Hand-over after visiting a builder of loaders for small machine tools.

They need a pneumatic angular gripper: two fingers, worked by compressed air, that swing right out of the way. The loader can then drive straight onto a part and back off without a retract axis. They would take 1,500 a year.

**Work**
- Fingers open to 180 degrees between them at 0.5 MPa, and close at least 5 degrees past parallel.
- 0.73 N m at each finger at 0.5 MPa, to carry parts up to 0.185 kg gripped 40 mm from the pivot.
- 60 cycles a minute.
- Supply 0.15 to 0.7 MPa; must stand 1.0 MPa.
- Their own jaws weigh up to 50 g each, centred 45 mm from the pivot. The first stroke after venting must not harm anything.
- Chips and coolant mist, -10 to 60 °C.

**Room**
- Within 50 x 50 mm closed, and 100 mm high at any point of the swing.
- No more than 110 mm across with the fingers open.
- No more than 600 g without their jaws.

**What it meets**
- Base: a 26 mm spigot under 3 mm high, and two M6 screws on opposite corners of a 30 mm square.
- Both wide faces: two M6, 34 mm apart, 27 mm above the base.
- One narrow side: two M6, 24 mm apart, 20 mm above the base. Both air fittings, M5, go on the other narrow side.
- Each finger: two M5 for the customer's jaw, 16 mm apart, 6 mm from the tip.
- Their magnetic position switches slide into T-slots with a 5.2 mm mouth.

We are a precision machining shop. We cannot nitride, and this volume bears only jigs and small, simple tools.

---

**What the loader asks of the fingers**

At 40 mm from the pivot, 0.73 N m is 18 N a finger. With friction of 0.2 on two faces that holds 7.3 N, four times the weight of a 0.185 kg part. At 0.7 MPa, less about 45 N of seal drag, the air can give about 1.1 N m, which is the steady load for everything from key to jaw. I let each finger lean 3.4 degrees inward, 6.8 together, so each swings 93.4 degrees. One cycle a second leaves about 0.3 s for each stroke and time to grip.

**Holding the moment to the end of the swing**

One piston should drive both fingers, so that they stay in step. Links and cranks are the simple way, but their lever shrinks toward the ends. For a 12.4 mm stroke the crank is 8.5 mm long and its lever at the closed end only 5.8 mm. At 245 N that gives 245 / 2 x 5.8 = 0.71 N m before any friction, which is too little.

A rack with teeth on both sides, between two pinions, keeps its lever throughout, and the side forces of the two meshes cancel. With a pitch radius of 7.6 mm the stroke is 1.63 rad x 7.6 = 12.4 mm.

**Bore and pinion within 50 mm**

A 25 mm bore gives 491 mm² and 245 N at 0.5 MPa, so 245 / 2 x 7.6 = 0.93 N m a finger. I estimate 38 N of seal drag and a few per cent lost in the mesh, which leaves 0.76. A 20 mm bore gives 157 N and needs a pitch radius of 9.3 mm even without friction. With the same walls the head would then be about 52 mm wide.

The pinions have 19 teeth of module 0.8; 18 would drop the estimate to 0.72 N m. At 0.7 MPa each mesh carries 172 N. The round rack narrows to 5.8 mm at its tooth tips, and on that width the pinion's root stress is 172 / (5.8 x 0.8 x 0.31) = 120 MPa under steady load. The opening stop loads it more.

**Air in the gear space**

A sealed 12 mm rod would take 113 mm² from the closing side and leave 189 N, or 0.72 N m before friction. So there is no rod seal. The gear space belongs to the closing chamber, and flats along the rack let air into it. The price is four shaft seals that must hold pressure.

**Shafts and bearings in a narrow head**

The arms run outside the head. Beside a 40 mm head, two 7 mm arms with 0.5 mm of air each would measure 55 mm, so the head is 30 mm thick and the whole 45. The pinion shafts lie 24 mm apart, in 17 mm bores that run right through and let the 16.6 mm pinions pass.

Each shaft turns in two 10 x 15 x 4 ball bearings. The mesh puts 172 / cos 20° / 2 = 92 N on each, and the grip adds about 14 N, against a static rating of about 0.4 kN. A 19 mm bearing would leave 0.5 mm of wall outside its ring groove; this arrangement leaves 1.0.

A brass cover carries bearing and seals. At 0.7 MPa the air pushes it outward with 132 mm² x 0.7 = 92 N. The cover's rim takes that to the retaining ring, and its floor stands 0.3 mm clear of the bearing.

**Fingers that clear the housing**

The finger plates pass 19 mm from their shafts. A square head corner would stand 20.8 mm away and be struck; bevels bring it to 18.7. Fully open, the arms lie 0.5 mm above the housing's shoulder.

The moment goes through a 3 mm key into each arm, then through that arm's tongue and two M3 screws into the finger. If one key took all of it, its side would see about 40 MPa. A set screw on each key takes out the play.

**Stopping without a blow**

Each port feeds the cylinder through a 0.5 mm orifice. Choked air passes about 200 m/s x 0.196 mm² x 0.75, which over 491 mm² holds the piston to about 60 mm/s even at 0.7 MPa. The orifices also restrain the first stroke after venting, when an exhaust throttle has no air to hold back. But the entering air then expands and can drive the piston several times faster than 60 mm/s; that speed is still to be measured.

A urethane bumper ends the opening stroke. It bears on 228 mm², 1.1 MPa at 245 N, and should give 0.05 mm, at which the fingers stand square. The arms would touch the shoulder at about 0.4. At the 0.26 mm estimated for a first stroke with 50 g jaws, it pushes back with about 1,270 N. The air is still expanding then and supplies little of that, so each mesh carries up to 635 N, or 440 MPa at the root. Teeth, keys and bearings must be worked out for this before release. On the closing stroke the fingers simply meet.

**Making 1,500 a year**

The body is 6061, sawn from extruded bar and machined; a casting would still need every bore, groove and thread cut. The orifices are drilled in a jig before the cylinder is bored, so boring takes off their burr. Hard anodising gives the seals a running surface.

Piston, covers, cap and spacers are turned. Rack and pinion shafts are C45, with teeth cut and then induction hardened, since we cannot nitride. Arms and fingers are milled from C45, hardened and tempered; the arms are then nickel plated and the fingers blackened. Only the bumper, with its lip and notches, needs a mould.

Bearings, O-rings, keys, screws, retaining rings and the magnet for the switches are bought. There is no wiring inside, and the only hoses are the customer's two.

**Assembly, timing and service**

The back covers go in first. Piston and rack are bolted together square to two tool holes, greased, and pushed up until the bumper meets the end of the bore. Held there, both pinion shafts enter from the front with their keyways straight up. One tooth of error shows as 19 degrees.

Front covers, cap, spacers, keys, arms and fingers follow. The set screws are tightened last, from above, with the fingers open. For service the air is shut off and let out first, by hand where a check valve holds it in the closing hose, as it pushes on each cover with up to 92 N. Then the covers come out after their rings, and the shaft ends have M3 threads for a puller.

**Check against the brief**

- Opening, 180 degrees at 0.5 MPa: to be tested, since it rests on the bumper's give. At 0.15 MPa each finger stops about 0.3 degrees short.
- Closing past parallel: met, 6.8 degrees.
- Moment: to be tested. The estimate of 0.76 N m has only 4 per cent in hand, and a check valve in the closing hose would take nearly two thirds of that even if it opens at 0.01 MPa.
- Part of 0.185 kg: to be tested with the moment.
- 60 cycles a minute: to be tested; estimated stroke about 0.3 s, 0.21 of it moving.
- Supply of 0.15 MPa: missed on the estimate once a check valve is fitted. It gives 74 N, and the seals may need 63 N to break away after a rest. With the gripper upright, lifting the open fingers and 50 g jaws takes about 10 of the 11 N left, and a valve that opens at 0.01 MPa takes 5. Piston and shaft seals of lower friction are needed.
- 1.0 MPa: to be tested. The cap then carries 511 N.
- First stroke with 50 g jaws: to be tested; estimated bumper give 0.26 mm of the 0.4 when opening, while closing has no cushion. Heavier jaws call for a soft-start valve.
- Size: met. 45 x 45 mm closed, 88.5 mm at the highest point of the swing, 98 mm across open and 101 on the way there.
- Mass: met, 540 g.
- Mountings, ports, jaw threads and switch slots: met as given.
- Chips and coolant: to be tested. The gears are sealed in, but the bearings sit outside the seals behind metal shields only. If mist gets in, they must be rubber-sealed.
- -10 to 60 °C: to be tested.

Other weak spots stay open. Nothing locks, so the grip goes with the air, and a part can fall on a hand reaching into the loader. Holding the part when the supply fails is a need that this design misses. It takes a pilot-operated check valve with a hand vent in the customer's hoses, which the model does not have and which is still to be found. A valve that needs 0.02 MPa to open would take 0.02 x 491 / 2 x 7.6 = 0.04 N m from each finger and leave 0.72, which is too little. It must open at 0.01 MPa or less, which leaves 0.74. Before release it must be shown to hold a 0.185 kg part with the supply cut and to let the fingers open and close at 0.15 MPa. With no part between them, the fingers meet steel on steel; the force of that blow isn't known yet, and may call for a pad that the model lacks. Near the closed end, play in the rack's guide can let the piston move about 0.14 mm aside against 0.1 mm of gap, so it may touch the greased, anodised bore. The rack must grow from 11.93 to 11.96 mm, which cuts the 0.14 to 0.08.

design.py (build123d, millimetres) builds the pieces and their assembly, and ends with product, the parts list, where each made piece names the folder of its shop programs. Its other words: bodies: what moves as one, the first standing still; joins: how the copies of a body hold; joints: a tree, each at 0 in the pose drawn; flexible: thin and springy; stops: copies that meet at the end of a range; couples: gears, screws, belts and cables; order: each copy with the way it comes from, and how far; show: about six seconds of the product at work; stands: false if it is held, hung or bolted down; mounted: what a wall, door or bench holds; yearly: how many are made in a year; spec: the ratings, loads, sizes and flows of such a product; drives: what moves each axis; tools: tool points with their payload.

FILE: design.py
"""Pneumatic angular gripper, 180 degrees, 25 mm bore: a piston and a two-sided rack swing two geared fingers."""

from math import acos, cos, degrees, pi, radians, sin, sqrt, tan

from build123d import *


# Threads and edges
PITCH = {3: 0.5, 4: 0.7, 5: 0.8, 6: 1.0}  # ISO metric coarse
SINK = {3: 3.6, 4: 4.6, 5: 5.8, 6: 7.0}  # countersink at a thread's mouth
LEAD, BREAK = 0.3, 0.2  # lead-in chamfer, broken edge
SOCKET_HEAD = {3: (5.5, 2.5), 4: (7, 3)}  # ISO 4762 head and key

# Body
BODY_X, BODY_Y, BODY_Z, BODY_R = 45, 40, 69, 1.5
SHOULDER_Z, HEAD_Y = 40, 30
BEVEL_X, BEVEL_Z = 7, 2.5
SHAFT_X, SHAFT_Z = 12, 51
SLOT_X, SLOT_MOUTH, SLOT_W, SLOT_H, SLOT_DEPTH = 4.5, 5.2, 6.6, 3.8, 5.5  # T-slot for auto switches
SLOT_EDGE = 0.3  # the rounded lips of the slots are chamfered
MOUNT_M = 6
FACE_HOLE_X, FACE_HOLE_Z = 17, 27
FACE_THREAD = 10  # ends short of the closing port, with 1.5 of wall between them
SIDE_HOLE_Y, SIDE_HOLE_Z, SIDE_THREAD, SIDE_DRILLED = 12, 20, 10, 11.5  # 2 of wall to the cylinder
BASE_HOLE, BASE_THREAD, BASE_DRILLED = 15, 12, 15
PORT_M, PORT_THREAD, PORT_DEPTH = 5, 5, 6.5  # M5 x 0.8 air ports
PORT_Y, OPEN_PORT_Z, SHUT_PORT_Z = 8, 10, 33.5
FEED_D, FEED_DEPTH, FEED_POINT = 1.5, 10.5, 118  # drilled passage from the floor of a port to its orifice
ORIFICE_D, ORIFICE_DEPTH, ORIFICE_SHIFT = 0.5, 13.5, 1.2  # fixed throttle that keeps the jaws within what the bumper takes
PORTS = [(-PORT_Y, OPEN_PORT_Z, 0), (PORT_Y, SHUT_PORT_Z, ORIFICE_SHIFT)]  # y, z, orifice toward the fingers
BORE_D = 25
RECESS_D, RECESS_DEPTH = 26, 3  # locating recess 26 H9
RECESS_BORED = RECESS_D + 0.05  # the anodising closes it to the middle of H9
BASE_GROOVE_D, BASE_GROOVE_W, BASE_RING_T = 27.2, 1.3, 1.2  # DIN 472 26 x 1.2
# The bore narrows by two cones, so that each seal passes ring groove and orifice untouched
SEAT_Z, SEAT_ANGLE = 5, 30  # the first seats the cap and leads its seal in
CAP_BORE, CAP_BORE_TOP = 25.5, 11.5  # the second lies above the opening orifice and leads the piston seal in
SEAT_SLOPE = tan(radians(SEAT_ANGLE))
SEAT_H, BORE_LEAD_H = (RECESS_BORED - CAP_BORE) / 2 / SEAT_SLOPE, (CAP_BORE - BORE_D) / 2 / SEAT_SLOPE
GUIDE_D, GUIDE_TOP, GUIDE_DRILL, GUIDE_DRILL_TOP = 12, 66.6, 11.7, 67.1  # rack guide
CROSS_D, MOUTH_D, MOUTH_DEPTH = 17, 18, 3  # cross bores for the pinions
SEAL_LEAD = 0.25  # cone that leads the cover seal into its bore
RING_GROOVE_D, RING_GROOVE_W, RING_T = 19, 1.1, 1  # inverted retaining ring JV 18

# Gearing
MODULE, TEETH, PRESSURE_ANGLE, GEAR_W, BACKLASH = 0.8, 19, 20, 9, 0.04
PITCH_R = MODULE * TEETH / 2
TIP_SHORT = 0.1  # the tips run 0.2 clear of the cross bore
TIP_R, ROOT_R = PITCH_R + MODULE - TIP_SHORT, PITCH_R - 1.25 * MODULE
TOOTH_PITCH = pi * MODULE

# Travel: each finger from leaning in until the two meet, to square with the body
LEAN, OPEN = 3.4, 90
SWING = LEAN + OPEN
STROKE = radians(SWING) * PITCH_R

# Bearing 6700ZZ
BEARING_BORE, BEARING_D, BEARING_W = 10, 15, 4
INNER_RING_D, OUTER_RING_BORE = 11.2, 13.6
BEARING_Y = 9
RING_Y = BEARING_Y + BEARING_W

# Pinion shaft and key (DIN 6885 3 x 3)
JAW_Y = 45
SHAFT_D, SHAFT_END_D = BEARING_BORE, 9.97
JOURNAL_D = BEARING_BORE + 0.01  # m5
LAND_D, JOURNAL_END, RELIEF_D, RELIEF_W = 11, 13.5, 9.7, 0.8
LAND_LEAD_D, LAND_LEAD_L = 10.6, 0.75  # cone that starts inside the fitted shaft seal
CENTRE_M, CENTRE_THREAD, CENTRE_DEPTH = 3, 5, 7  # puller thread in each end, depth
KEY_W, KEY_L, KEY_DEPTH, HUB_KEY_DEPTH, KEY_PLAY = 3, 6, 1.8, 1.4, 0.02
KEY_FLOOR = SHAFT_D / 2 - KEY_DEPTH
HUB_KEY_TO = SHAFT_D / 2 + HUB_KEY_DEPTH

# Arm and finger
ARM_W, ARM_T, ARM_H, ARM_CORNER_R = 21, 7, 19, 0.8
ARM_END, ARM_END_R, ARM_BLEND_R = 10, 11, 8  # the round end, below the shaft, and its blends into the sides
ARM_CREASE = ARM_END_R - ARM_END - sqrt(ARM_END_R ** 2 - (ARM_W / 2) ** 2)
TONGUE_W, TONGUE_H, TONGUE_PLAY, GROOVE_DEPTH = 6, 1, 0.06, 1.2
SCREW_M, SCREW_X, SCREW_Y = 3, ARM_W / 4, (JAW_Y - ARM_T) / 2
SCREW_L, SCREW_THREAD, SCREW_DEPTH = 8, 7, 9
SCREW_CLEAR, COUNTERBORE_D, COUNTERBORE_DEPTH = 3.4, 6, 3.6
SET_M, SET_L = 3, 4  # set screw on the key, length
FINGER_T, TAB_T, TAB_Y, TAB_H = 6, 6, 30, 12
TAB_M, TAB_HOLE_Y, TAB_HOLE_DROP = 5, 8, 6
FINGER_H = FINGER_T + TAB_H

# Spacer between a bearing's inner ring and its arm
SPACER_D, SPACER_BORE = 11.8, 10.1
SPACER_L = JAW_Y / 2 - ARM_T - RING_Y

# Seal cover: the air presses its rim on the retaining ring while its floor stays clear of the bearing
COVER_Y, COVER_D, COVER_FLANGE_D, COVER_BORE, COVER_RELIEF = 5, 16.95, 17.9, 11.2, 0.3
COVER_L = RING_Y - COVER_Y
COVER_FLANGE_Z = HEAD_Y / 2 - MOUTH_DEPTH - COVER_Y
COVER_FLOOR = BEARING_Y - COVER_RELIEF - COVER_Y

# O-rings (bore, cord) and their grooves (diameter, from, width) on the piece that carries them
# The running seals are squeezed 10 per cent, the still ones 17 to 20
SHAFT_SEAL, SHAFT_SEAL_GROOVE = (11, 1.5), (13.7, 0.9, 2)
PISTON_SEAL, PISTON_SEAL_GROOVE = (21, 2), (21.4, 2, 2.7)
COVER_SEAL, COVER_SEAL_GROOVE = (15, 1), (15.4, 1.5, 1.3)
CAP_SEAL, CAP_SEAL_GROOVE = (22.5, 1.5), (23, 1.6, 2)
GASKET, GASKET_GROOVE = (6, 1), (6.4, -2.6, 1.3)

# Piston, magnet and bumper
PISTON_Z, PISTON_D, PISTON_L, COLLAR_D = 11, 24.8, 11, 23
MAGNET_D, MAGNET_H, MAGNET_GROOVE = 24.4, 3, (20, 6.3, 3.2)
PIN_HOLE_X, PIN_HOLE_D, PIN_HOLE_DEPTH = 7.5, 3, 3  # two holes in line with the tooth rows, for the assembly tool
BUMPER_D, BUMPER_BORE, BUMPER_T = 22.5, 12.6, 1.5  # urethane of 90 Shore A
BUMPER_GIVE = 0.05  # at the rated pressure, with the fingers square to the body
LIP_BORE, LIP_T = 10.3, 1.2  # the bumper's lip, squeezed under the step of the rack
NOTCHES, NOTCH_W, NOTCH_DEPTH = 6, 1.5, 0.5
SOCKET_D, SOCKET_DEPTH = 8, 4.3
BOLT_M, BOLT_L, BOLT_CLEAR, BOLT_HEAD_D, BOLT_HEAD_DEPTH = 4, 10, 4.5, 8, 4.2
BORE_TOP = round(PISTON_Z + PISTON_L + BUMPER_T - BUMPER_GIVE + STROKE, 2)

# Rack, which ends in its top gap and stays 1.2 short of the end of its guide
RACK_D, RACK_L, SPIGOT_D, SPIGOT_L, RACK_THREAD, RACK_DRILLED, RACK_GAPS = 11.93, 31, 7.95, 4, 9, 11.5, 9
NECK_D, NECK_L = 10, 1
RACK_Z = PISTON_Z + PISTON_L
RACK_PITCH_X = SHAFT_X - PITCH_R
RACK_FLAT_X = RACK_PITCH_X + MODULE
RACK_TOP_GAP = SHAFT_Z - RACK_Z - radians(LEAN) * PITCH_R + TOOTH_PITCH

# Cap
CAP_FLANGE_D, CAP_D, CAP_H = 25.9, 25.35, 4.6
CAP_PLAY = 0.2  # between cone seat and ring; the air holds the cap on the ring
CAP_Z = RECESS_DEPTH + BASE_RING_T
CAP_FLANGE_H = SEAT_Z - CAP_Z + (RECESS_BORED - CAP_FLANGE_D) / 2 / SEAT_SLOPE - CAP_PLAY

# Retaining rings as fitted (outside, bore, thickness, offset of the bore, lug, eye)
BASE_RING = (BASE_GROOVE_D, 22.8, BASE_RING_T, 0.6, 4.2, 2)
BEARING_RING = (RING_GROOVE_D, 14.2, RING_T, 0, 2.2, 1.2)

# Rating label, left blank
LABEL_W, LABEL_H, LABEL_T, LABEL_R, LABEL_Z = 26, 16, 0.1, 1, 52.5


def tapped(size, thread, drilled):
    """A countersunk tapped hole at each current place."""
    CounterSinkHole(size / 2, SINK[size] / 2, thread, counter_sink_angle=90)
    Hole((size - PITCH[size]) / 2, drilled)


def half_section(*points):
    """The outline (radius, z) of a round piece, to be revolved about Z."""
    with BuildSketch(Plane.XZ) as section:
        Polygon(*points, align=None)
    return section.sketch


def groove_section(groove, mouth_d):
    """The section of a ring groove from its floor out (or in) to mouth_d."""
    d, start, width = groove
    return half_section((d / 2, start), (mouth_d / 2, start), (mouth_d / 2, start + width), (d / 2, start + width))


def middle(groove):
    return groove[1] + groove[2] / 2


def head_outline():
    """The head's top with its two bevels, (x, z) from -x to +x."""
    x = BODY_X / 2
    return [(-x, BODY_Z - BEVEL_Z), (-x + BEVEL_X, BODY_Z), (x - BEVEL_X, BODY_Z), (x, BODY_Z - BEVEL_Z)]


def make_body():
    faces = [Plane((0, s * BODY_Y / 2, 0), x_dir=(-s, 0, 0), z_dir=(0, s, 0)) for s in (-1, 1)]
    port_side = Plane.YZ.offset(BODY_X / 2)
    plain_side = Plane((-BODY_X / 2, 0, 0), x_dir=(0, -1, 0), z_dir=(-1, 0, 0))
    with BuildPart() as body:
        with BuildSketch():
            RectangleRounded(BODY_X, BODY_Y, BODY_R)
        extrude(amount=SHOULDER_Z)
        with BuildSketch(Plane.XZ):
            Polygon((-BODY_X / 2, SHOULDER_Z), (BODY_X / 2, SHOULDER_Z), *head_outline()[::-1], align=None)
        extrude(amount=HEAD_Y / 2, both=True)

        # Locating recess, cap seat, cylinder and rack guide
        revolve(half_section(
            (0, 0), (RECESS_BORED / 2 + LEAD, 0), (RECESS_BORED / 2, LEAD), (RECESS_BORED / 2, SEAT_Z),
            (CAP_BORE / 2, SEAT_Z + SEAT_H), (CAP_BORE / 2, CAP_BORE_TOP), (BORE_D / 2, CAP_BORE_TOP + BORE_LEAD_H),
            (BORE_D / 2, BORE_TOP), (GUIDE_D / 2 + LEAD, BORE_TOP), (GUIDE_D / 2, BORE_TOP + LEAD), (GUIDE_D / 2, GUIDE_TOP),
            (GUIDE_DRILL / 2, GUIDE_TOP), (GUIDE_DRILL / 2, GUIDE_DRILL_TOP), (0, GUIDE_DRILL_TOP)), Axis.Z, mode=Mode.SUBTRACT)
        revolve(groove_section((BASE_GROOVE_D, RECESS_DEPTH, BASE_GROOVE_W), BORE_D), Axis.Z, mode=Mode.SUBTRACT)

        for face in faces:
            # Cross bores with their counterbores and ring grooves
            head = face.offset((HEAD_Y - BODY_Y) / 2)
            with Locations(head), Locations((-SHAFT_X, SHAFT_Z), (SHAFT_X, SHAFT_Z)):
                CounterSinkHole(MOUTH_D / 2, MOUTH_D / 2 + LEAD, MOUTH_DEPTH, counter_sink_angle=90)
                with Locations((0, 0, -MOUTH_DEPTH)):
                    CounterSinkHole(CROSS_D / 2, CROSS_D / 2 + SEAL_LEAD, HEAD_Y / 2 - MOUTH_DEPTH, counter_sink_angle=2 * SEAT_ANGLE)
                with Locations((0, 0, RING_Y - HEAD_Y / 2)):
                    Cylinder(RING_GROOVE_D / 2, RING_GROOVE_W, align=(Align.CENTER, Align.CENTER, Align.MIN), mode=Mode.SUBTRACT)
            # Switch slots, whose round ends run just into the head
            for width, height in ((SLOT_MOUTH, SLOT_DEPTH), (SLOT_W, SLOT_H)):
                with BuildSketch(face.offset(-SLOT_DEPTH)):
                    with Locations((-SLOT_X, SHOULDER_Z / 2), (SLOT_X, SHOULDER_Z / 2)):
                        SlotCenterToCenter(SHOULDER_Z, width, rotation=90)
                extrude(amount=height, mode=Mode.SUBTRACT)
            with Locations(face), Locations((-FACE_HOLE_X, FACE_HOLE_Z), (FACE_HOLE_X, FACE_HOLE_Z)):
                tapped(MOUNT_M, FACE_THREAD, BODY_Y / 2)

        # Chamfers on the lips of the slots
        with BuildSketch():
            with GridLocations(2 * SLOT_X, BODY_Y, 2, 2):
                RegularPolygon(SLOT_MOUTH / 2 + SLOT_EDGE, 4)
        extrude(amount=SHOULDER_Z, mode=Mode.SUBTRACT)

        with Locations(plain_side), Locations((-SIDE_HOLE_Y, SIDE_HOLE_Z), (SIDE_HOLE_Y, SIDE_HOLE_Z)):
            tapped(MOUNT_M, SIDE_THREAD, SIDE_DRILLED)
        with Locations(*[Location((s * BASE_HOLE, s * BASE_HOLE, 0), (180, 0, 0)) for s in (-1, 1)]):
            tapped(MOUNT_M, BASE_THREAD, BASE_DRILLED)

        # The lower port opens the fingers, the upper one shuts them
        for y, z, shift in PORTS:
            with Locations(port_side), Locations((y, z)):
                tapped(PORT_M, PORT_THREAD, PORT_DEPTH)
                with Locations((0, shift)):
                    Hole(FEED_D / 2, FEED_DEPTH)
                with Locations((0, shift, -FEED_DEPTH)):
                    CounterSinkHole(ORIFICE_D / 2, FEED_D / 2, ORIFICE_DEPTH - FEED_DEPTH, counter_sink_angle=FEED_POINT)
    return body.part


def make_piston():
    r, collar, land_top = PISTON_D / 2, COLLAR_D / 2, MAGNET_GROOVE[1]
    with BuildPart() as piston:
        revolve(half_section(
            (0, 0), (r - LEAD, 0), (r, LEAD), (r, land_top - LEAD), (r - LEAD, land_top), (collar, land_top),
            (collar, PISTON_L - LEAD), (collar - LEAD, PISTON_L), (0, PISTON_L)), Axis.Z)
        for groove in (PISTON_SEAL_GROOVE, MAGNET_GROOVE):
            revolve(groove_section(groove, BORE_D), Axis.Z, mode=Mode.SUBTRACT)
        with Locations((0, 0, PISTON_L)):
            CounterSinkHole(SOCKET_D / 2, SOCKET_D / 2 + LEAD, SOCKET_DEPTH, counter_sink_angle=90)
        with Locations(Rot(180, 0, 0)):
            CounterBoreHole(BOLT_CLEAR / 2, BOLT_HEAD_D / 2, BOLT_HEAD_DEPTH, PISTON_L)
            with Locations((-PIN_HOLE_X, 0), (PIN_HOLE_X, 0)):
                CounterSinkHole(PIN_HOLE_D / 2, PIN_HOLE_D / 2 + LEAD, PIN_HOLE_DEPTH, counter_sink_angle=90)
    return piston.part


def make_rack():
    r, spigot = RACK_D / 2, SPIGOT_D / 2
    slope = tan(radians(PRESSURE_ANGLE))
    half_gap = TOOTH_PITCH / 4 + BACKLASH / 2
    root, top = -1.25 * MODULE, 1.5 * MODULE
    with BuildPart() as rack:
        revolve(half_section(
            (0, -SPIGOT_L), (spigot - LEAD, -SPIGOT_L), (spigot, LEAD - SPIGOT_L), (spigot, 0), (NECK_D / 2, 0),
            (NECK_D / 2, NECK_L), (r, NECK_L), (r, RACK_L - LEAD), (r - LEAD, RACK_L), (0, RACK_L)), Axis.Z)
        revolve(groove_section(GASKET_GROOVE, SOCKET_D), Axis.Z, mode=Mode.SUBTRACT)
        with Locations(Location((0, 0, -SPIGOT_L), (180, 0, 0))):
            tapped(BOLT_M, RACK_THREAD, RACK_DRILLED)
        # The flats form the tooth tips and let air past the guide into the gear space
        with BuildSketch(Plane.XZ):
            with Locations((RACK_FLAT_X, 0)):
                Rectangle(MODULE, RACK_L, align=Align.MIN)
            with Locations(*[(RACK_PITCH_X, RACK_TOP_GAP - k * TOOTH_PITCH) for k in range(RACK_GAPS)]):
                Polygon((root, -half_gap - root * slope), (top, -half_gap - top * slope),
                        (top, half_gap + top * slope), (root, half_gap + root * slope), align=None)
            mirror(about=Plane.YZ)
        extrude(amount=RACK_D, both=True, mode=Mode.SUBTRACT)
    return rack.part


def tooth_gap():
    """The gap between two involute teeth of the pinion, on +X."""
    alpha = radians(PRESSURE_ANGLE)
    base_r = PITCH_R * cos(alpha)
    at_base = (TOOTH_PITCH / 2 + BACKLASH) / (2 * PITCH_R) - (tan(alpha) - alpha)
    flank = []
    for k in range(7):
        r = base_r + (TIP_R + LEAD - base_r) * (k / 6) ** 2
        angle = at_base + tan(acos(base_r / r)) - acos(base_r / r)
        flank.append((r * cos(angle), r * sin(angle)))
    foot = (ROOT_R * cos(at_base), ROOT_R * sin(at_base))
    with BuildSketch() as gap:
        with BuildLine():
            Polyline((foot[0], 0), foot, flank[0])
            Spline(*flank)
            Line(flank[-1], (flank[-1][0], 0))
            mirror(about=Plane.XZ)
        make_face()
        fillet(gap.vertices().filter_by(lambda v: abs(v.Y) > LEAD / 3).group_by(Axis.X)[0], 0.3 * MODULE)
    return gap.sketch


def shaft_outline():
    """Half of the pinion shaft, (radius, z) from the gear out to the end."""
    end, land, journal, seat, face = JAW_Y / 2, LAND_D / 2, JOURNAL_D / 2, SHAFT_END_D / 2, GEAR_W / 2
    return [(TIP_R, face - LEAD), (TIP_R - LEAD, face), (land, face), (land, BEARING_Y - LAND_LEAD_L), (LAND_LEAD_D / 2, BEARING_Y),
            (RELIEF_D / 2, BEARING_Y), (RELIEF_D / 2, BEARING_Y + RELIEF_W), (journal, BEARING_Y + RELIEF_W), (journal, JOURNAL_END),
            (seat, JOURNAL_END), (seat, end - LEAD), (seat - LEAD, end), (0, end)]


def make_pinion_shaft():
    half, gap = shaft_outline(), tooth_gap()
    with BuildPart() as shaft:
        revolve(half_section(*[(r, -z) for r, z in half[::-1]], *half), Axis.Z)
        # A tooth stands in line with the keyways
        with BuildSketch():
            with PolarLocations(0, TEETH, start_angle=180 + 180 / TEETH):
                add(gap)
        extrude(amount=GEAR_W / 2, both=True, mode=Mode.SUBTRACT)
        with BuildSketch(Plane.YZ.offset(-KEY_FLOOR)):
            with Locations((0, -JAW_Y / 2), (0, JAW_Y / 2)):
                SlotOverall(2 * KEY_L, KEY_W, rotation=90)
        extrude(amount=-KEY_W, mode=Mode.SUBTRACT)
        with Locations(Pos(0, 0, JAW_Y / 2), Location((0, 0, -JAW_Y / 2), (180, 0, 0))):
            tapped(CENTRE_M, CENTRE_THREAD, CENTRE_DEPTH)
    return shaft.part


def make_seal_cover():
    r, flange, bore, seat = COVER_D / 2, COVER_FLANGE_D / 2, COVER_BORE / 2, BEARING_D / 2
    with BuildPart() as cover:
        revolve(half_section(
            (bore, 0), (r - LEAD, 0), (r, LEAD), (r, COVER_FLANGE_Z), (flange, COVER_FLANGE_Z), (flange, COVER_L),
            (seat + LEAD, COVER_L), (seat, COVER_L - LEAD), (seat, COVER_FLOOR), (bore, COVER_FLOOR)), Axis.Z)
        revolve(groove_section(SHAFT_SEAL_GROOVE, LAND_D), Axis.Z, mode=Mode.SUBTRACT)
        revolve(groove_section(COVER_SEAL_GROOVE, CROSS_D), Axis.Z, mode=Mode.SUBTRACT)
    return cover.part


def make_arm_spacer():
    with BuildPart() as spacer:
        Cylinder(SPACER_D / 2, SPACER_L, align=(Align.CENTER, Align.CENTER, Align.MIN))
        # The chamfers keep its faces within the bearing's inner ring
        chamfer(spacer.edges().filter_by(GeomType.CIRCLE), LEAD)
        Hole(SPACER_BORE / 2)
    return spacer.part


def cap_outline():
    """The cap's rim, (radius, z) from its outer face in."""
    flange, plug = CAP_FLANGE_D / 2, CAP_D / 2
    return [(flange, 0), (flange, CAP_FLANGE_H), (plug, CAP_FLANGE_H + (flange - plug) / SEAT_SLOPE), (plug, CAP_H - LEAD), (plug - LEAD, CAP_H)]


def make_cap():
    with BuildPart() as cap:
        revolve(half_section((0, 0), *cap_outline(), (0, CAP_H)), Axis.Z)
        revolve(groove_section(CAP_SEAL_GROOVE, RECESS_D), Axis.Z, mode=Mode.SUBTRACT)
    return cap.part


def make_bumper():
    with BuildPart() as bumper:
        with BuildSketch():
            Circle(BUMPER_D / 2)
        extrude(amount=BUMPER_T)
        with Locations((0, 0, BUMPER_T)):
            CounterBoreHole(LIP_BORE / 2, BUMPER_BORE / 2, BUMPER_T - LIP_T, BUMPER_T)
        # Notches let the closing air under the bumper while it lies on the end of the bore
        with BuildSketch(Plane.XY.offset(BUMPER_T)):
            with PolarLocations(BUMPER_D / 2, NOTCHES, start_angle=180 / NOTCHES):
                Rectangle(BUMPER_D, NOTCH_W)
        extrude(amount=-NOTCH_DEPTH, mode=Mode.SUBTRACT)
    return bumper.part


def arm_top():
    """The arm's corners above its round end, from +x to -x."""
    w, tongue = ARM_W / 2, (TONGUE_W - TONGUE_PLAY) / 2
    top = ARM_H + TONGUE_H
    right = [(w, ARM_CREASE), (w, ARM_H), (tongue, ARM_H), (tongue, top - LEAD), (tongue - LEAD, top)]
    return right + [(-x, y) for x, y in right[::-1]]


def make_arm():
    with BuildPart() as arm:
        with BuildSketch() as outline:
            with BuildLine():
                Polyline(*arm_top())
                ThreePointArc((-ARM_W / 2, ARM_CREASE), (0, -ARM_END), (ARM_W / 2, ARM_CREASE))
            make_face()
            for height, radius in ((ARM_CREASE, ARM_BLEND_R), (ARM_H, ARM_CORNER_R)):
                fillet(outline.vertices().filter_by(lambda v: abs(abs(v.X) - ARM_W / 2) + abs(v.Y - height) < 0.01), radius)
            Circle(SHAFT_D / 2, mode=Mode.SUBTRACT)
        extrude(amount=ARM_T)
        chamfer(arm.edges().filter_by(GeomType.CIRCLE).filter_by(lambda edge: edge.is_closed), LEAD)
        with BuildSketch():
            Rectangle(HUB_KEY_TO, KEY_W + KEY_PLAY, align=(Align.MAX, Align.CENTER))
        extrude(amount=ARM_T, mode=Mode.SUBTRACT)
        with Locations(*[Location((s * SCREW_X, ARM_H, ARM_T / 2), (-90, 0, 0)) for s in (-1, 1)]):
            tapped(SCREW_M, SCREW_THREAD, SCREW_DEPTH)
        with Locations(Location((-ARM_W / 2, 0, ARM_T / 2), (0, -90, 0))):
            tapped(SET_M, ARM_W / 2 - HUB_KEY_TO, ARM_W / 2)
    return arm.part


def make_finger():
    with BuildPart() as finger:
        with BuildSketch():
            Rectangle(ARM_W, JAW_Y)
        extrude(amount=FINGER_T)
        with BuildSketch(Plane.XY.offset(FINGER_T)):
            with Locations(((ARM_W - TAB_T) / 2, 0)):
                Rectangle(TAB_T, TAB_Y)
        extrude(amount=TAB_H)
        chamfer(finger.edges().group_by(Axis.Z)[-1], BREAK)
        with BuildSketch():
            Rectangle(TONGUE_W, JAW_Y)
        extrude(amount=GROOVE_DEPTH, mode=Mode.SUBTRACT)
        with Locations((0, 0, FINGER_T)), GridLocations(2 * SCREW_X, 2 * SCREW_Y, 2, 2):
            CounterBoreHole(SCREW_CLEAR / 2, COUNTERBORE_D / 2, COUNTERBORE_DEPTH, FINGER_T)
        # Two M5 threads take the user's jaw
        with Locations(Plane.YZ.offset(ARM_W / 2)), Locations(*[(s * TAB_HOLE_Y, FINGER_H - TAB_HOLE_DROP) for s in (-1, 1)]):
            tapped(TAB_M, TAB_T, TAB_T)
    return finger.part


# Bought parts

def make_cap_screw(size, length):
    """ISO 4762."""
    head_d, key = SOCKET_HEAD[size]
    with BuildPart() as screw:
        Cylinder(head_d / 2, size, align=(Align.CENTER, Align.CENTER, Align.MIN))
        chamfer(screw.edges().sort_by(Axis.Z)[-1], size / 10)
        Cylinder(size / 2, length, align=(Align.CENTER, Align.CENTER, Align.MAX))
        chamfer(screw.edges().sort_by(Axis.Z)[0], 0.12 * size)
        with BuildSketch(Plane.XY.offset(size)):
            RegularPolygon(key / 2, 6, major_radius=False)
        extrude(amount=-0.55 * size, mode=Mode.SUBTRACT)
    return screw.part


def make_set_screw():
    """ISO 4026."""
    with BuildPart() as screw:
        Cylinder(SET_M / 2, SET_L, align=(Align.CENTER, Align.CENTER, Align.MAX))
        chamfer(screw.edges().sort_by(Axis.Z)[0], 0.12 * SET_M)
        with BuildSketch():
            RegularPolygon(SET_M / 4, 6, major_radius=False)
        extrude(amount=-SET_M / 2, mode=Mode.SUBTRACT)
    return screw.part


def make_key():
    """DIN 6885 form AB: square at z = 0, round at the other end."""
    with BuildPart() as key:
        with BuildSketch(Plane.YZ):
            SlotOverall(2 * KEY_L, KEY_W, rotation=90)
        extrude(amount=-KEY_W)
        chamfer([edge for face in key.faces().filter_by(Axis.X) for edge in face.edges()], BREAK)
        split(bisect_by=Plane.XY, keep=Keep.BOTTOM)
    return key.part


def make_o_ring(bore, cord):
    with BuildPart() as ring:
        Torus((bore + cord) / 2, cord / 2)
    return ring.part


def make_ring(outside, bore, height):
    with BuildPart() as ring:
        with BuildSketch():
            Circle(outside / 2)
            Circle(bore / 2, mode=Mode.SUBTRACT)
        extrude(amount=height)
    return ring.part


def make_bearing_outer():
    """The outer ring with its two shields."""
    shield, race, outside = INNER_RING_D / 2 + 0.1, OUTER_RING_BORE / 2, BEARING_D / 2
    with BuildPart() as ring:
        revolve(half_section(
            (race, 0), (outside, 0), (outside, BEARING_W), (race, BEARING_W), (race, BEARING_W - LEAD),
            (shield, BEARING_W - LEAD), (shield, LEAD), (race, LEAD)), Axis.Z)
    return ring.part


def make_retaining_ring(outside, bore, thickness, offset, lug_d, eye_d):
    """An internal ring as fitted, open toward +X, with an eye for the pliers in each end."""
    with BuildPart() as ring:
        with BuildSketch():
            Circle(outside / 2)
            with Locations((offset, 0)):
                Circle(bore / 2, mode=Mode.SUBTRACT)
            Polygon((0, 0), (outside, -outside / 3), (outside, outside / 3), align=None, mode=Mode.SUBTRACT)
            with PolarLocations((outside - lug_d) / 2 - 0.05, 2, start_angle=-27, angular_range=108):
                Circle(lug_d / 2)
                Circle(eye_d / 2, mode=Mode.SUBTRACT)
        extrude(amount=thickness)
    return ring.part


def make_label():
    with BuildPart() as label:
        with BuildSketch():
            RectangleRounded(LABEL_W, LABEL_H, LABEL_R)
        extrude(amount=LABEL_T)
    return label.part


if __name__ == "__main__":
    arm, finger, shaft, cover, key = make_arm(), make_finger(), make_pinion_shaft(), make_seal_cover(), make_key()
    finger_screw, set_screw = make_cap_screw(SCREW_M, SCREW_L), make_set_screw()
    bearing_inner, bearing_outer = make_ring(INNER_RING_D, BEARING_BORE, BEARING_W), make_bearing_outer()
    shaft_ring, spacer = make_retaining_ring(*BEARING_RING), make_arm_spacer()
    shaft_seal, cover_seal = make_o_ring(*SHAFT_SEAL), make_o_ring(*COVER_SEAL)

    # Right, then left; at each shaft end z points outward
    axles = [Rot(0, 0, turn) * Pos(SHAFT_X, 0, SHAFT_Z) for turn in (0, 180)]
    jaws = [axle * Rot(0, -LEAN, 0) for axle in axles]
    bore_ends = [axle * Rot(turn, 0, 0) for axle in axles for turn in (90, -90)]
    shaft_ends = [jaw * Rot(turn, 0, 0) for jaw in jaws for turn in (90, -90)]
    arms = [jaw * Pos(0, y, 0) * Rot(90, 0, 0) for jaw in jaws for y in (ARM_T - JAW_Y / 2, JAW_Y / 2)]
    screws = [jaw * Pos(x, y, ARM_H + FINGER_T - COUNTERBORE_DEPTH) for jaw in jaws for y in (-SCREW_Y, SCREW_Y) for x in (-SCREW_X, SCREW_X)]

    assembly = Compound(children=[
        Location() * make_body(),  # Body-1
        Pos(0, 0, PISTON_Z) * make_piston(),  # Piston-1
        Pos(0, 0, PISTON_Z + middle(PISTON_SEAL_GROOVE)) * make_o_ring(*PISTON_SEAL),  # Piston seal-1
        Pos(0, 0, PISTON_Z + MAGNET_GROOVE[1]) * make_ring(MAGNET_D, MAGNET_GROOVE[0], MAGNET_H),  # Rubber magnet-1
        Pos(0, 0, RACK_Z) * make_bumper(),  # Bumper-1
        Pos(0, 0, RACK_Z) * make_rack(),  # Rack-1
        Pos(0, 0, RACK_Z + middle(GASKET_GROOVE)) * make_o_ring(*GASKET),  # Rack gasket-1
        Pos(0, 0, PISTON_Z + BOLT_HEAD_DEPTH) * Rot(180, 0, 0) * make_cap_screw(BOLT_M, BOLT_L),  # Piston bolt-1
        Pos(0, 0, CAP_Z) * make_cap(),  # Cap-1
        Pos(0, 0, CAP_Z + middle(CAP_SEAL_GROOVE)) * make_o_ring(*CAP_SEAL),  # Cap seal-1
        Pos(0, 0, RECESS_DEPTH) * make_retaining_ring(*BASE_RING),  # Cap retaining ring-1
        *[jaw * Rot(90, 0, 0) * shaft for jaw in jaws],  # Pinion shaft
        *[end * Pos(0, 0, COVER_Y) * cover for end in bore_ends],  # Seal cover
        *[end * Pos(0, 0, COVER_Y + middle(SHAFT_SEAL_GROOVE)) * shaft_seal for end in bore_ends],  # Shaft seal
        *[end * Pos(0, 0, COVER_Y + middle(COVER_SEAL_GROOVE)) * cover_seal for end in bore_ends],  # Cover seal
        *[end * Pos(0, 0, BEARING_Y) * bearing_outer for end in bore_ends],  # Bearing outer ring
        *[end * Pos(0, 0, BEARING_Y) * bearing_inner for end in shaft_ends],  # Bearing inner ring
        *[end * Pos(0, 0, RING_Y) * shaft_ring for end in bore_ends],  # Bearing retaining ring
        *[end * Pos(0, 0, RING_Y) * spacer for end in shaft_ends],  # Arm spacer
        *[end * Pos(-KEY_FLOOR, 0, JAW_Y / 2) * key for end in shaft_ends],  # Key
        *[place * arm for place in arms],  # Arm
        *[place * Pos(-KEY_FLOOR - KEY_W - SET_L, 0, ARM_T / 2) * Rot(0, -90, 0) * set_screw for place in arms],  # Set screw
        *[jaw * Pos(0, 0, ARM_H) * finger for jaw in jaws],  # Finger
        *[place * finger_screw for place in screws],  # Finger screw
        Plane.YZ.offset(BODY_X / 2).location * Pos(0, LABEL_Z) * make_label(),  # Label-1
    ])

# Air from an outside 5/2 valve is the only supply, 0.15 to 0.7 MPa; there are no wires or boards.
# At 0.5 MPa the piston gives 245 N, which is 0.93 N m at each pinion, or 0.76 after the mesh and 38 N of seal drag
# (21 N from squeeze, 17 N from pressure). After a rest the seals break away at 63 N at most; 0.15 MPa gives 74 N.
# Bore, rack guide, teeth and all seals are greased for life at assembly with 2 g of grade 2 lithium grease
# The gear space is part of the closing chamber. Nothing locks: the grip goes with the air.
PISTON_AREA = pi * BORE_D ** 2 / 4
RATED_MPA, TOP_MPA, PROOF_MPA, GRIP_NM = 0.5, 0.7, 1.0, 0.73
GRIP_U, GRIP_V = ARM_W / 2 - TAB_T, ARM_H + FINGER_H - TAB_HOLE_DROP  # middle of the tab's inner face, from its shaft
GRIP_POINT = [SHAFT_X + GRIP_U * cos(radians(LEAN)) - GRIP_V * sin(radians(LEAN)), 0, SHAFT_Z + GRIP_U * sin(radians(LEAN)) + GRIP_V * cos(radians(LEAN))]
JAWS = [("right", 1, 1, (1, 2)), ("left", 2, -1, (3, 4))]  # name, number, side, its shaft ends
END_WAY = {1: -1, 2: 1, 3: 1, 4: -1}  # the way along y in which each shaft end points


def o_ring(size):
    return {"bought": f"ORING {size[0]}x{size[1]}", "material": "rubber NBR", "finish": "black rubber"}


def put(*copies, way=None, travel=None):
    """A step of the order of assembly."""
    return {"put": list(copies), **({"from": way, "travel": travel} if way else {})}


def finger_screws(ends):
    return [f"Finger screw-{2 * k - i}" for k in ends for i in (1, 0)]


def cover_steps(k):
    """A cover gets its greased seals and its bearing on the bench, goes in at shaft end k and is locked by its ring."""
    out, back = [0, END_WAY[k], 0], [0, -END_WAY[k], 0]
    return [
        {"group": f"cover {k}", "steps": [
            put(f"Seal cover-{k}"), put(f"Shaft seal-{k}", way=out, travel=10), put(f"Cover seal-{k}", way=back, travel=6),
            put(f"Bearing outer ring-{k}", f"Bearing inner ring-{k}", way=out, travel=8)]},
        put(f"@cover {k}", way=out, travel=22),
        put(f"Bearing retaining ring-{k}", way=out, travel=30)]


def jaw_steps(n, side, ends):
    """Spacers, keys, arms and finger; each arm is pushed home on its spacer."""
    # The set screws are only started at their step, and tightened last with the fingers open
    lean, steps = radians(LEAN), []
    inward, upward = [-side * cos(lean), 0, -sin(lean)], [-side * sin(lean), 0, cos(lean)]
    for k in ends:
        out = [0, END_WAY[k], 0]
        steps += [put(f"Arm spacer-{k}", way=out, travel=20), put(f"Key-{k}", way=out, travel=30),
                  {"group": f"arm {k}", "steps": [put(f"Arm-{k}"), put(f"Set screw-{k}", way=inward, travel=8)]},
                  put(f"@arm {k}", way=out, travel=45)]
    return [*steps, put(f"Finger-{n}", way=UP, travel=25), put(*finger_screws(ends), way=upward, travel=40)]


UP, DOWN = [0, 0, 1], [0, 0, -1]
BEARING = {"bought": "ball bearing 6700ZZ C3 10 x 15 x 4", "material": "bearing steel 100Cr6", "finish": "steel"}

product = {
    "name": "Pneumatic angular gripper, 180 degrees, rack and pinion, 25 mm bore",
    "yearly": 1500,
    "pieces": {
        "Body": {"folder": "body", "material": "aluminium 6061-T6", "finish": "anodised aluminium"},
        "Piston": {"folder": "piston", "material": "aluminium 6061-T6", "finish": "anodised aluminium"},
        "Rack": {"folder": "rack", "material": "steel C45", "finish": "steel"},
        "Pinion shaft": {"folder": "pinion_shaft", "material": "steel C45", "finish": "steel"},
        "Seal cover": {"folder": "seal_cover", "material": "brass C360", "finish": "brass"},
        "Cap": {"folder": "cap", "material": "acetal (POM)", "finish": "black plastic"},
        "Bumper": {"folder": "bumper", "material": "TPU", "finish": "#c8a050 plastic"},
        "Arm": {"folder": "arm", "material": "steel C45", "finish": "nickel"},
        "Arm spacer": {"folder": "arm_spacer", "material": "stainless steel 303", "finish": "stainless steel"},
        "Finger": {"folder": "finger", "material": "steel C45", "finish": "blackened steel"},
        "Piston seal": o_ring(PISTON_SEAL),
        "Rack gasket": o_ring(GASKET),
        "Cap seal": o_ring(CAP_SEAL),
        "Shaft seal": o_ring(SHAFT_SEAL),
        "Cover seal": o_ring(COVER_SEAL),
        "Rubber magnet": {"bought": "ferrite rubber magnet ring 24.4 x 20 x 3", "material": "rubber NBR", "finish": "dark brown rubber", "grams": 1.7},
        "Piston bolt": {"bought": f"ISO4762 M{BOLT_M}x{BOLT_L}", "material": "stainless steel 304", "finish": "stainless steel"},
        "Finger screw": {"bought": f"ISO4762 M{SCREW_M}x{SCREW_L}", "finish": "nickel"},
        "Set screw": {"bought": f"ISO4026 M{SET_M}x{SET_L}", "finish": "nickel"},
        "Key": {"bought": f"parallel key DIN 6885 AB {KEY_W} x {KEY_W} x {KEY_L}", "material": "steel C45", "finish": "steel", "grams": 0.4},
        "Bearing outer ring": {**BEARING, "grams": 1.3},
        "Bearing inner ring": {**BEARING, "grams": 0.6},
        "Bearing retaining ring": {"bought": "inverted internal circlip JV 18 x 1", "material": "spring steel", "finish": "nickel", "grams": 0.7, "flexible": True},
        "Cap retaining ring": {"bought": "internal circlip DIN 472 26 x 1.2", "material": "spring steel", "finish": "nickel", "grams": 1.6, "flexible": True},
        "Label": {"bought": "self-adhesive polyester label 26 x 16", "material": "PET", "finish": "#dcdde0 plastic", "grams": 0.06},
    },
    "bodies": {
        "housing": ["Body-1"],
        "piston": ["Piston-1", "Piston seal-1", "Rubber magnet-1", "Bumper-1", "Rack-1", "Rack gasket-1", "Piston bolt-1"],
        **{f"{name} jaw": [f"Pinion shaft-{n}", f"Finger-{n}",
                           *[f"{piece}-{k}" for piece in ("Bearing inner ring", "Arm spacer", "Key", "Arm", "Set screw") for k in ends],
                           *finger_screws(ends)] for name, n, side, ends in JAWS},
    },
    # The outer rings slip into the covers (H7); each shaft lies between the retaining rings of its two bearings.
    "joins": [
        ["Label-1", "Body-1", "glue"],
        *[[f"Bearing inner ring-{k}", f"Pinion shaft-{n}", "press"] for name, n, side, ends in JAWS for k in ends],
    ],
    "joints": [
        {"name": "piston", "type": "slide", "on": "housing", "moves": "piston", "at": [0, 0, PISTON_Z], "axis": UP, "range": [0, STROKE]},
        *[{"name": f"{name} finger", "type": "hinge", "on": "housing", "moves": f"{name} jaw", "at": [side * SHAFT_X, 0, SHAFT_Z],
           "axis": [0, side, 0], "range": [0, SWING]} for name, n, side, ends in JAWS],
    ],
    "couples": [{"follows": f"{name} finger", "drive": "piston", "ratio": degrees(1 / PITCH_R), "between": [f"Pinion shaft-{n}", "Rack-1"]}
                for name, n, side, ends in JAWS],
    # At 0.7 MPa and full speed the bumper gives 0.2; the arms would reach the shoulder only at 0.4.
    "stops": [
        {"joint": "piston", "at": 0, "between": ["Finger-1", "Finger-2"]},
        {"joint": "piston", "at": STROKE, "between": ["Bumper-1", "Body-1"]},
    ],
    # The orifices hold the speed to 60 mm/s, which gives 60 cycles a minute with time to grip; meter-out throttles can slow it
    "drives": [{"joint": "piston", "by": ["Body-1", "Piston-1"], "rated": round(RATED_MPA * PISTON_AREA), "peak": round(TOP_MPA * PISTON_AREA), "speed": 60}],
    "tools": [{"on": "Finger-1", "at": GRIP_POINT, "payload_kg": 0.185}],
    "order": [
        put("Body-1"),
        *[step for k in END_WAY if END_WAY[k] > 0 for step in cover_steps(k)],
        {"group": "rack", "steps": [put("Rack-1"), put("Rack gasket-1", way=DOWN, travel=8)]},
        # The bolt is tightened with the piston on two pins and the rack held by its flats, square to the pins
        {"group": "piston", "steps": [
            put("Piston-1"), put("Piston seal-1", way=DOWN, travel=8), put("Rubber magnet-1", way=UP, travel=8), put("Bumper-1", way=UP, travel=5),
            put("@rack", way=UP, travel=10), put("Piston bolt-1", way=DOWN, travel=16)]},
        # Bore, guide and teeth are greased. The two-pin tool, pins along x, holds the piston with its bumper on the end of the bore.
        # At that stop both pinions mesh with their keyways straight up, which times them to the rack and to each other.
        put("@piston", way=DOWN, travel=60),
        # Each shaft enters its back bearing before the teeth meet, and is pressed home against an anvil on the inner ring
        put("Pinion shaft-1", "Pinion shaft-2", way=[0, -1, 0], travel=50),
        # A stepped sleeve presses each front bearing by its inner ring and takes the cover along by its rim
        *[step for k in END_WAY if END_WAY[k] < 0 for step in cover_steps(k)],
        {"group": "cap", "steps": [put("Cap-1"), put("Cap seal-1", way=UP, travel=6)]},
        put("@cap", way=DOWN, travel=14),
        put("Cap retaining ring-1", way=DOWN, travel=8),
        *[step for name, n, side, ends in JAWS for step in jaw_steps(n, side, ends)],
        put("Label-1", way=[1, 0, 0], travel=10),
    ],
    "show": [
        {"move": {"piston": STROKE}, "seconds": 1.5},
        {"move": {"piston": radians(LEAN) * PITCH_R}, "seconds": 1.5},
        {"move": {"piston": STROKE}, "seconds": 1.5},
        {"move": {"piston": 0}, "seconds": 1.5},
    ],
    "stands": False,
    "mounted": ["Body-1"],
    "spec": {
        "grams": 540,
        "size": [BODY_X, JAW_Y, 88.5],
        "mates": [["Body-1", "M6"], ["Body-1", "M5"], ["Finger-1", "M5"], ["Finger-2", "M5"]],
        "work": [{"drive": "piston", "by": "fluid", "out": f"{name} finger", "travel": SWING, "newtons": 1000 * GRIP_NM, "rated": round(RATED_MPA * PISTON_AREA)}
                 for name, n, side, ends in JAWS],
        "loads": [{"in": "Body-1", "bar": 10 * PROOF_MPA},
                  *[{"joint": f"{name} finger", "newton_metres": round(GRIP_NM * TOP_MPA / RATED_MPA, 2)} for name, n, side, ends in JAWS]],
        "flows": [
            {"of": "air", "bar": 10 * TOP_MPA, "in": [BODY_X / 2 - 2, -PORT_Y, OPEN_PORT_Z], "out": [0, 0, PISTON_Z - 1], "bore": ORIFICE_D},
            {"of": "air", "bar": 10 * TOP_MPA, "in": [BODY_X / 2 - 2, PORT_Y, SHUT_PORT_Z], "out": [0, BORE_D / 2 - 3, BORE_TOP - 5], "bore": ORIFICE_D},
        ],
    },
}
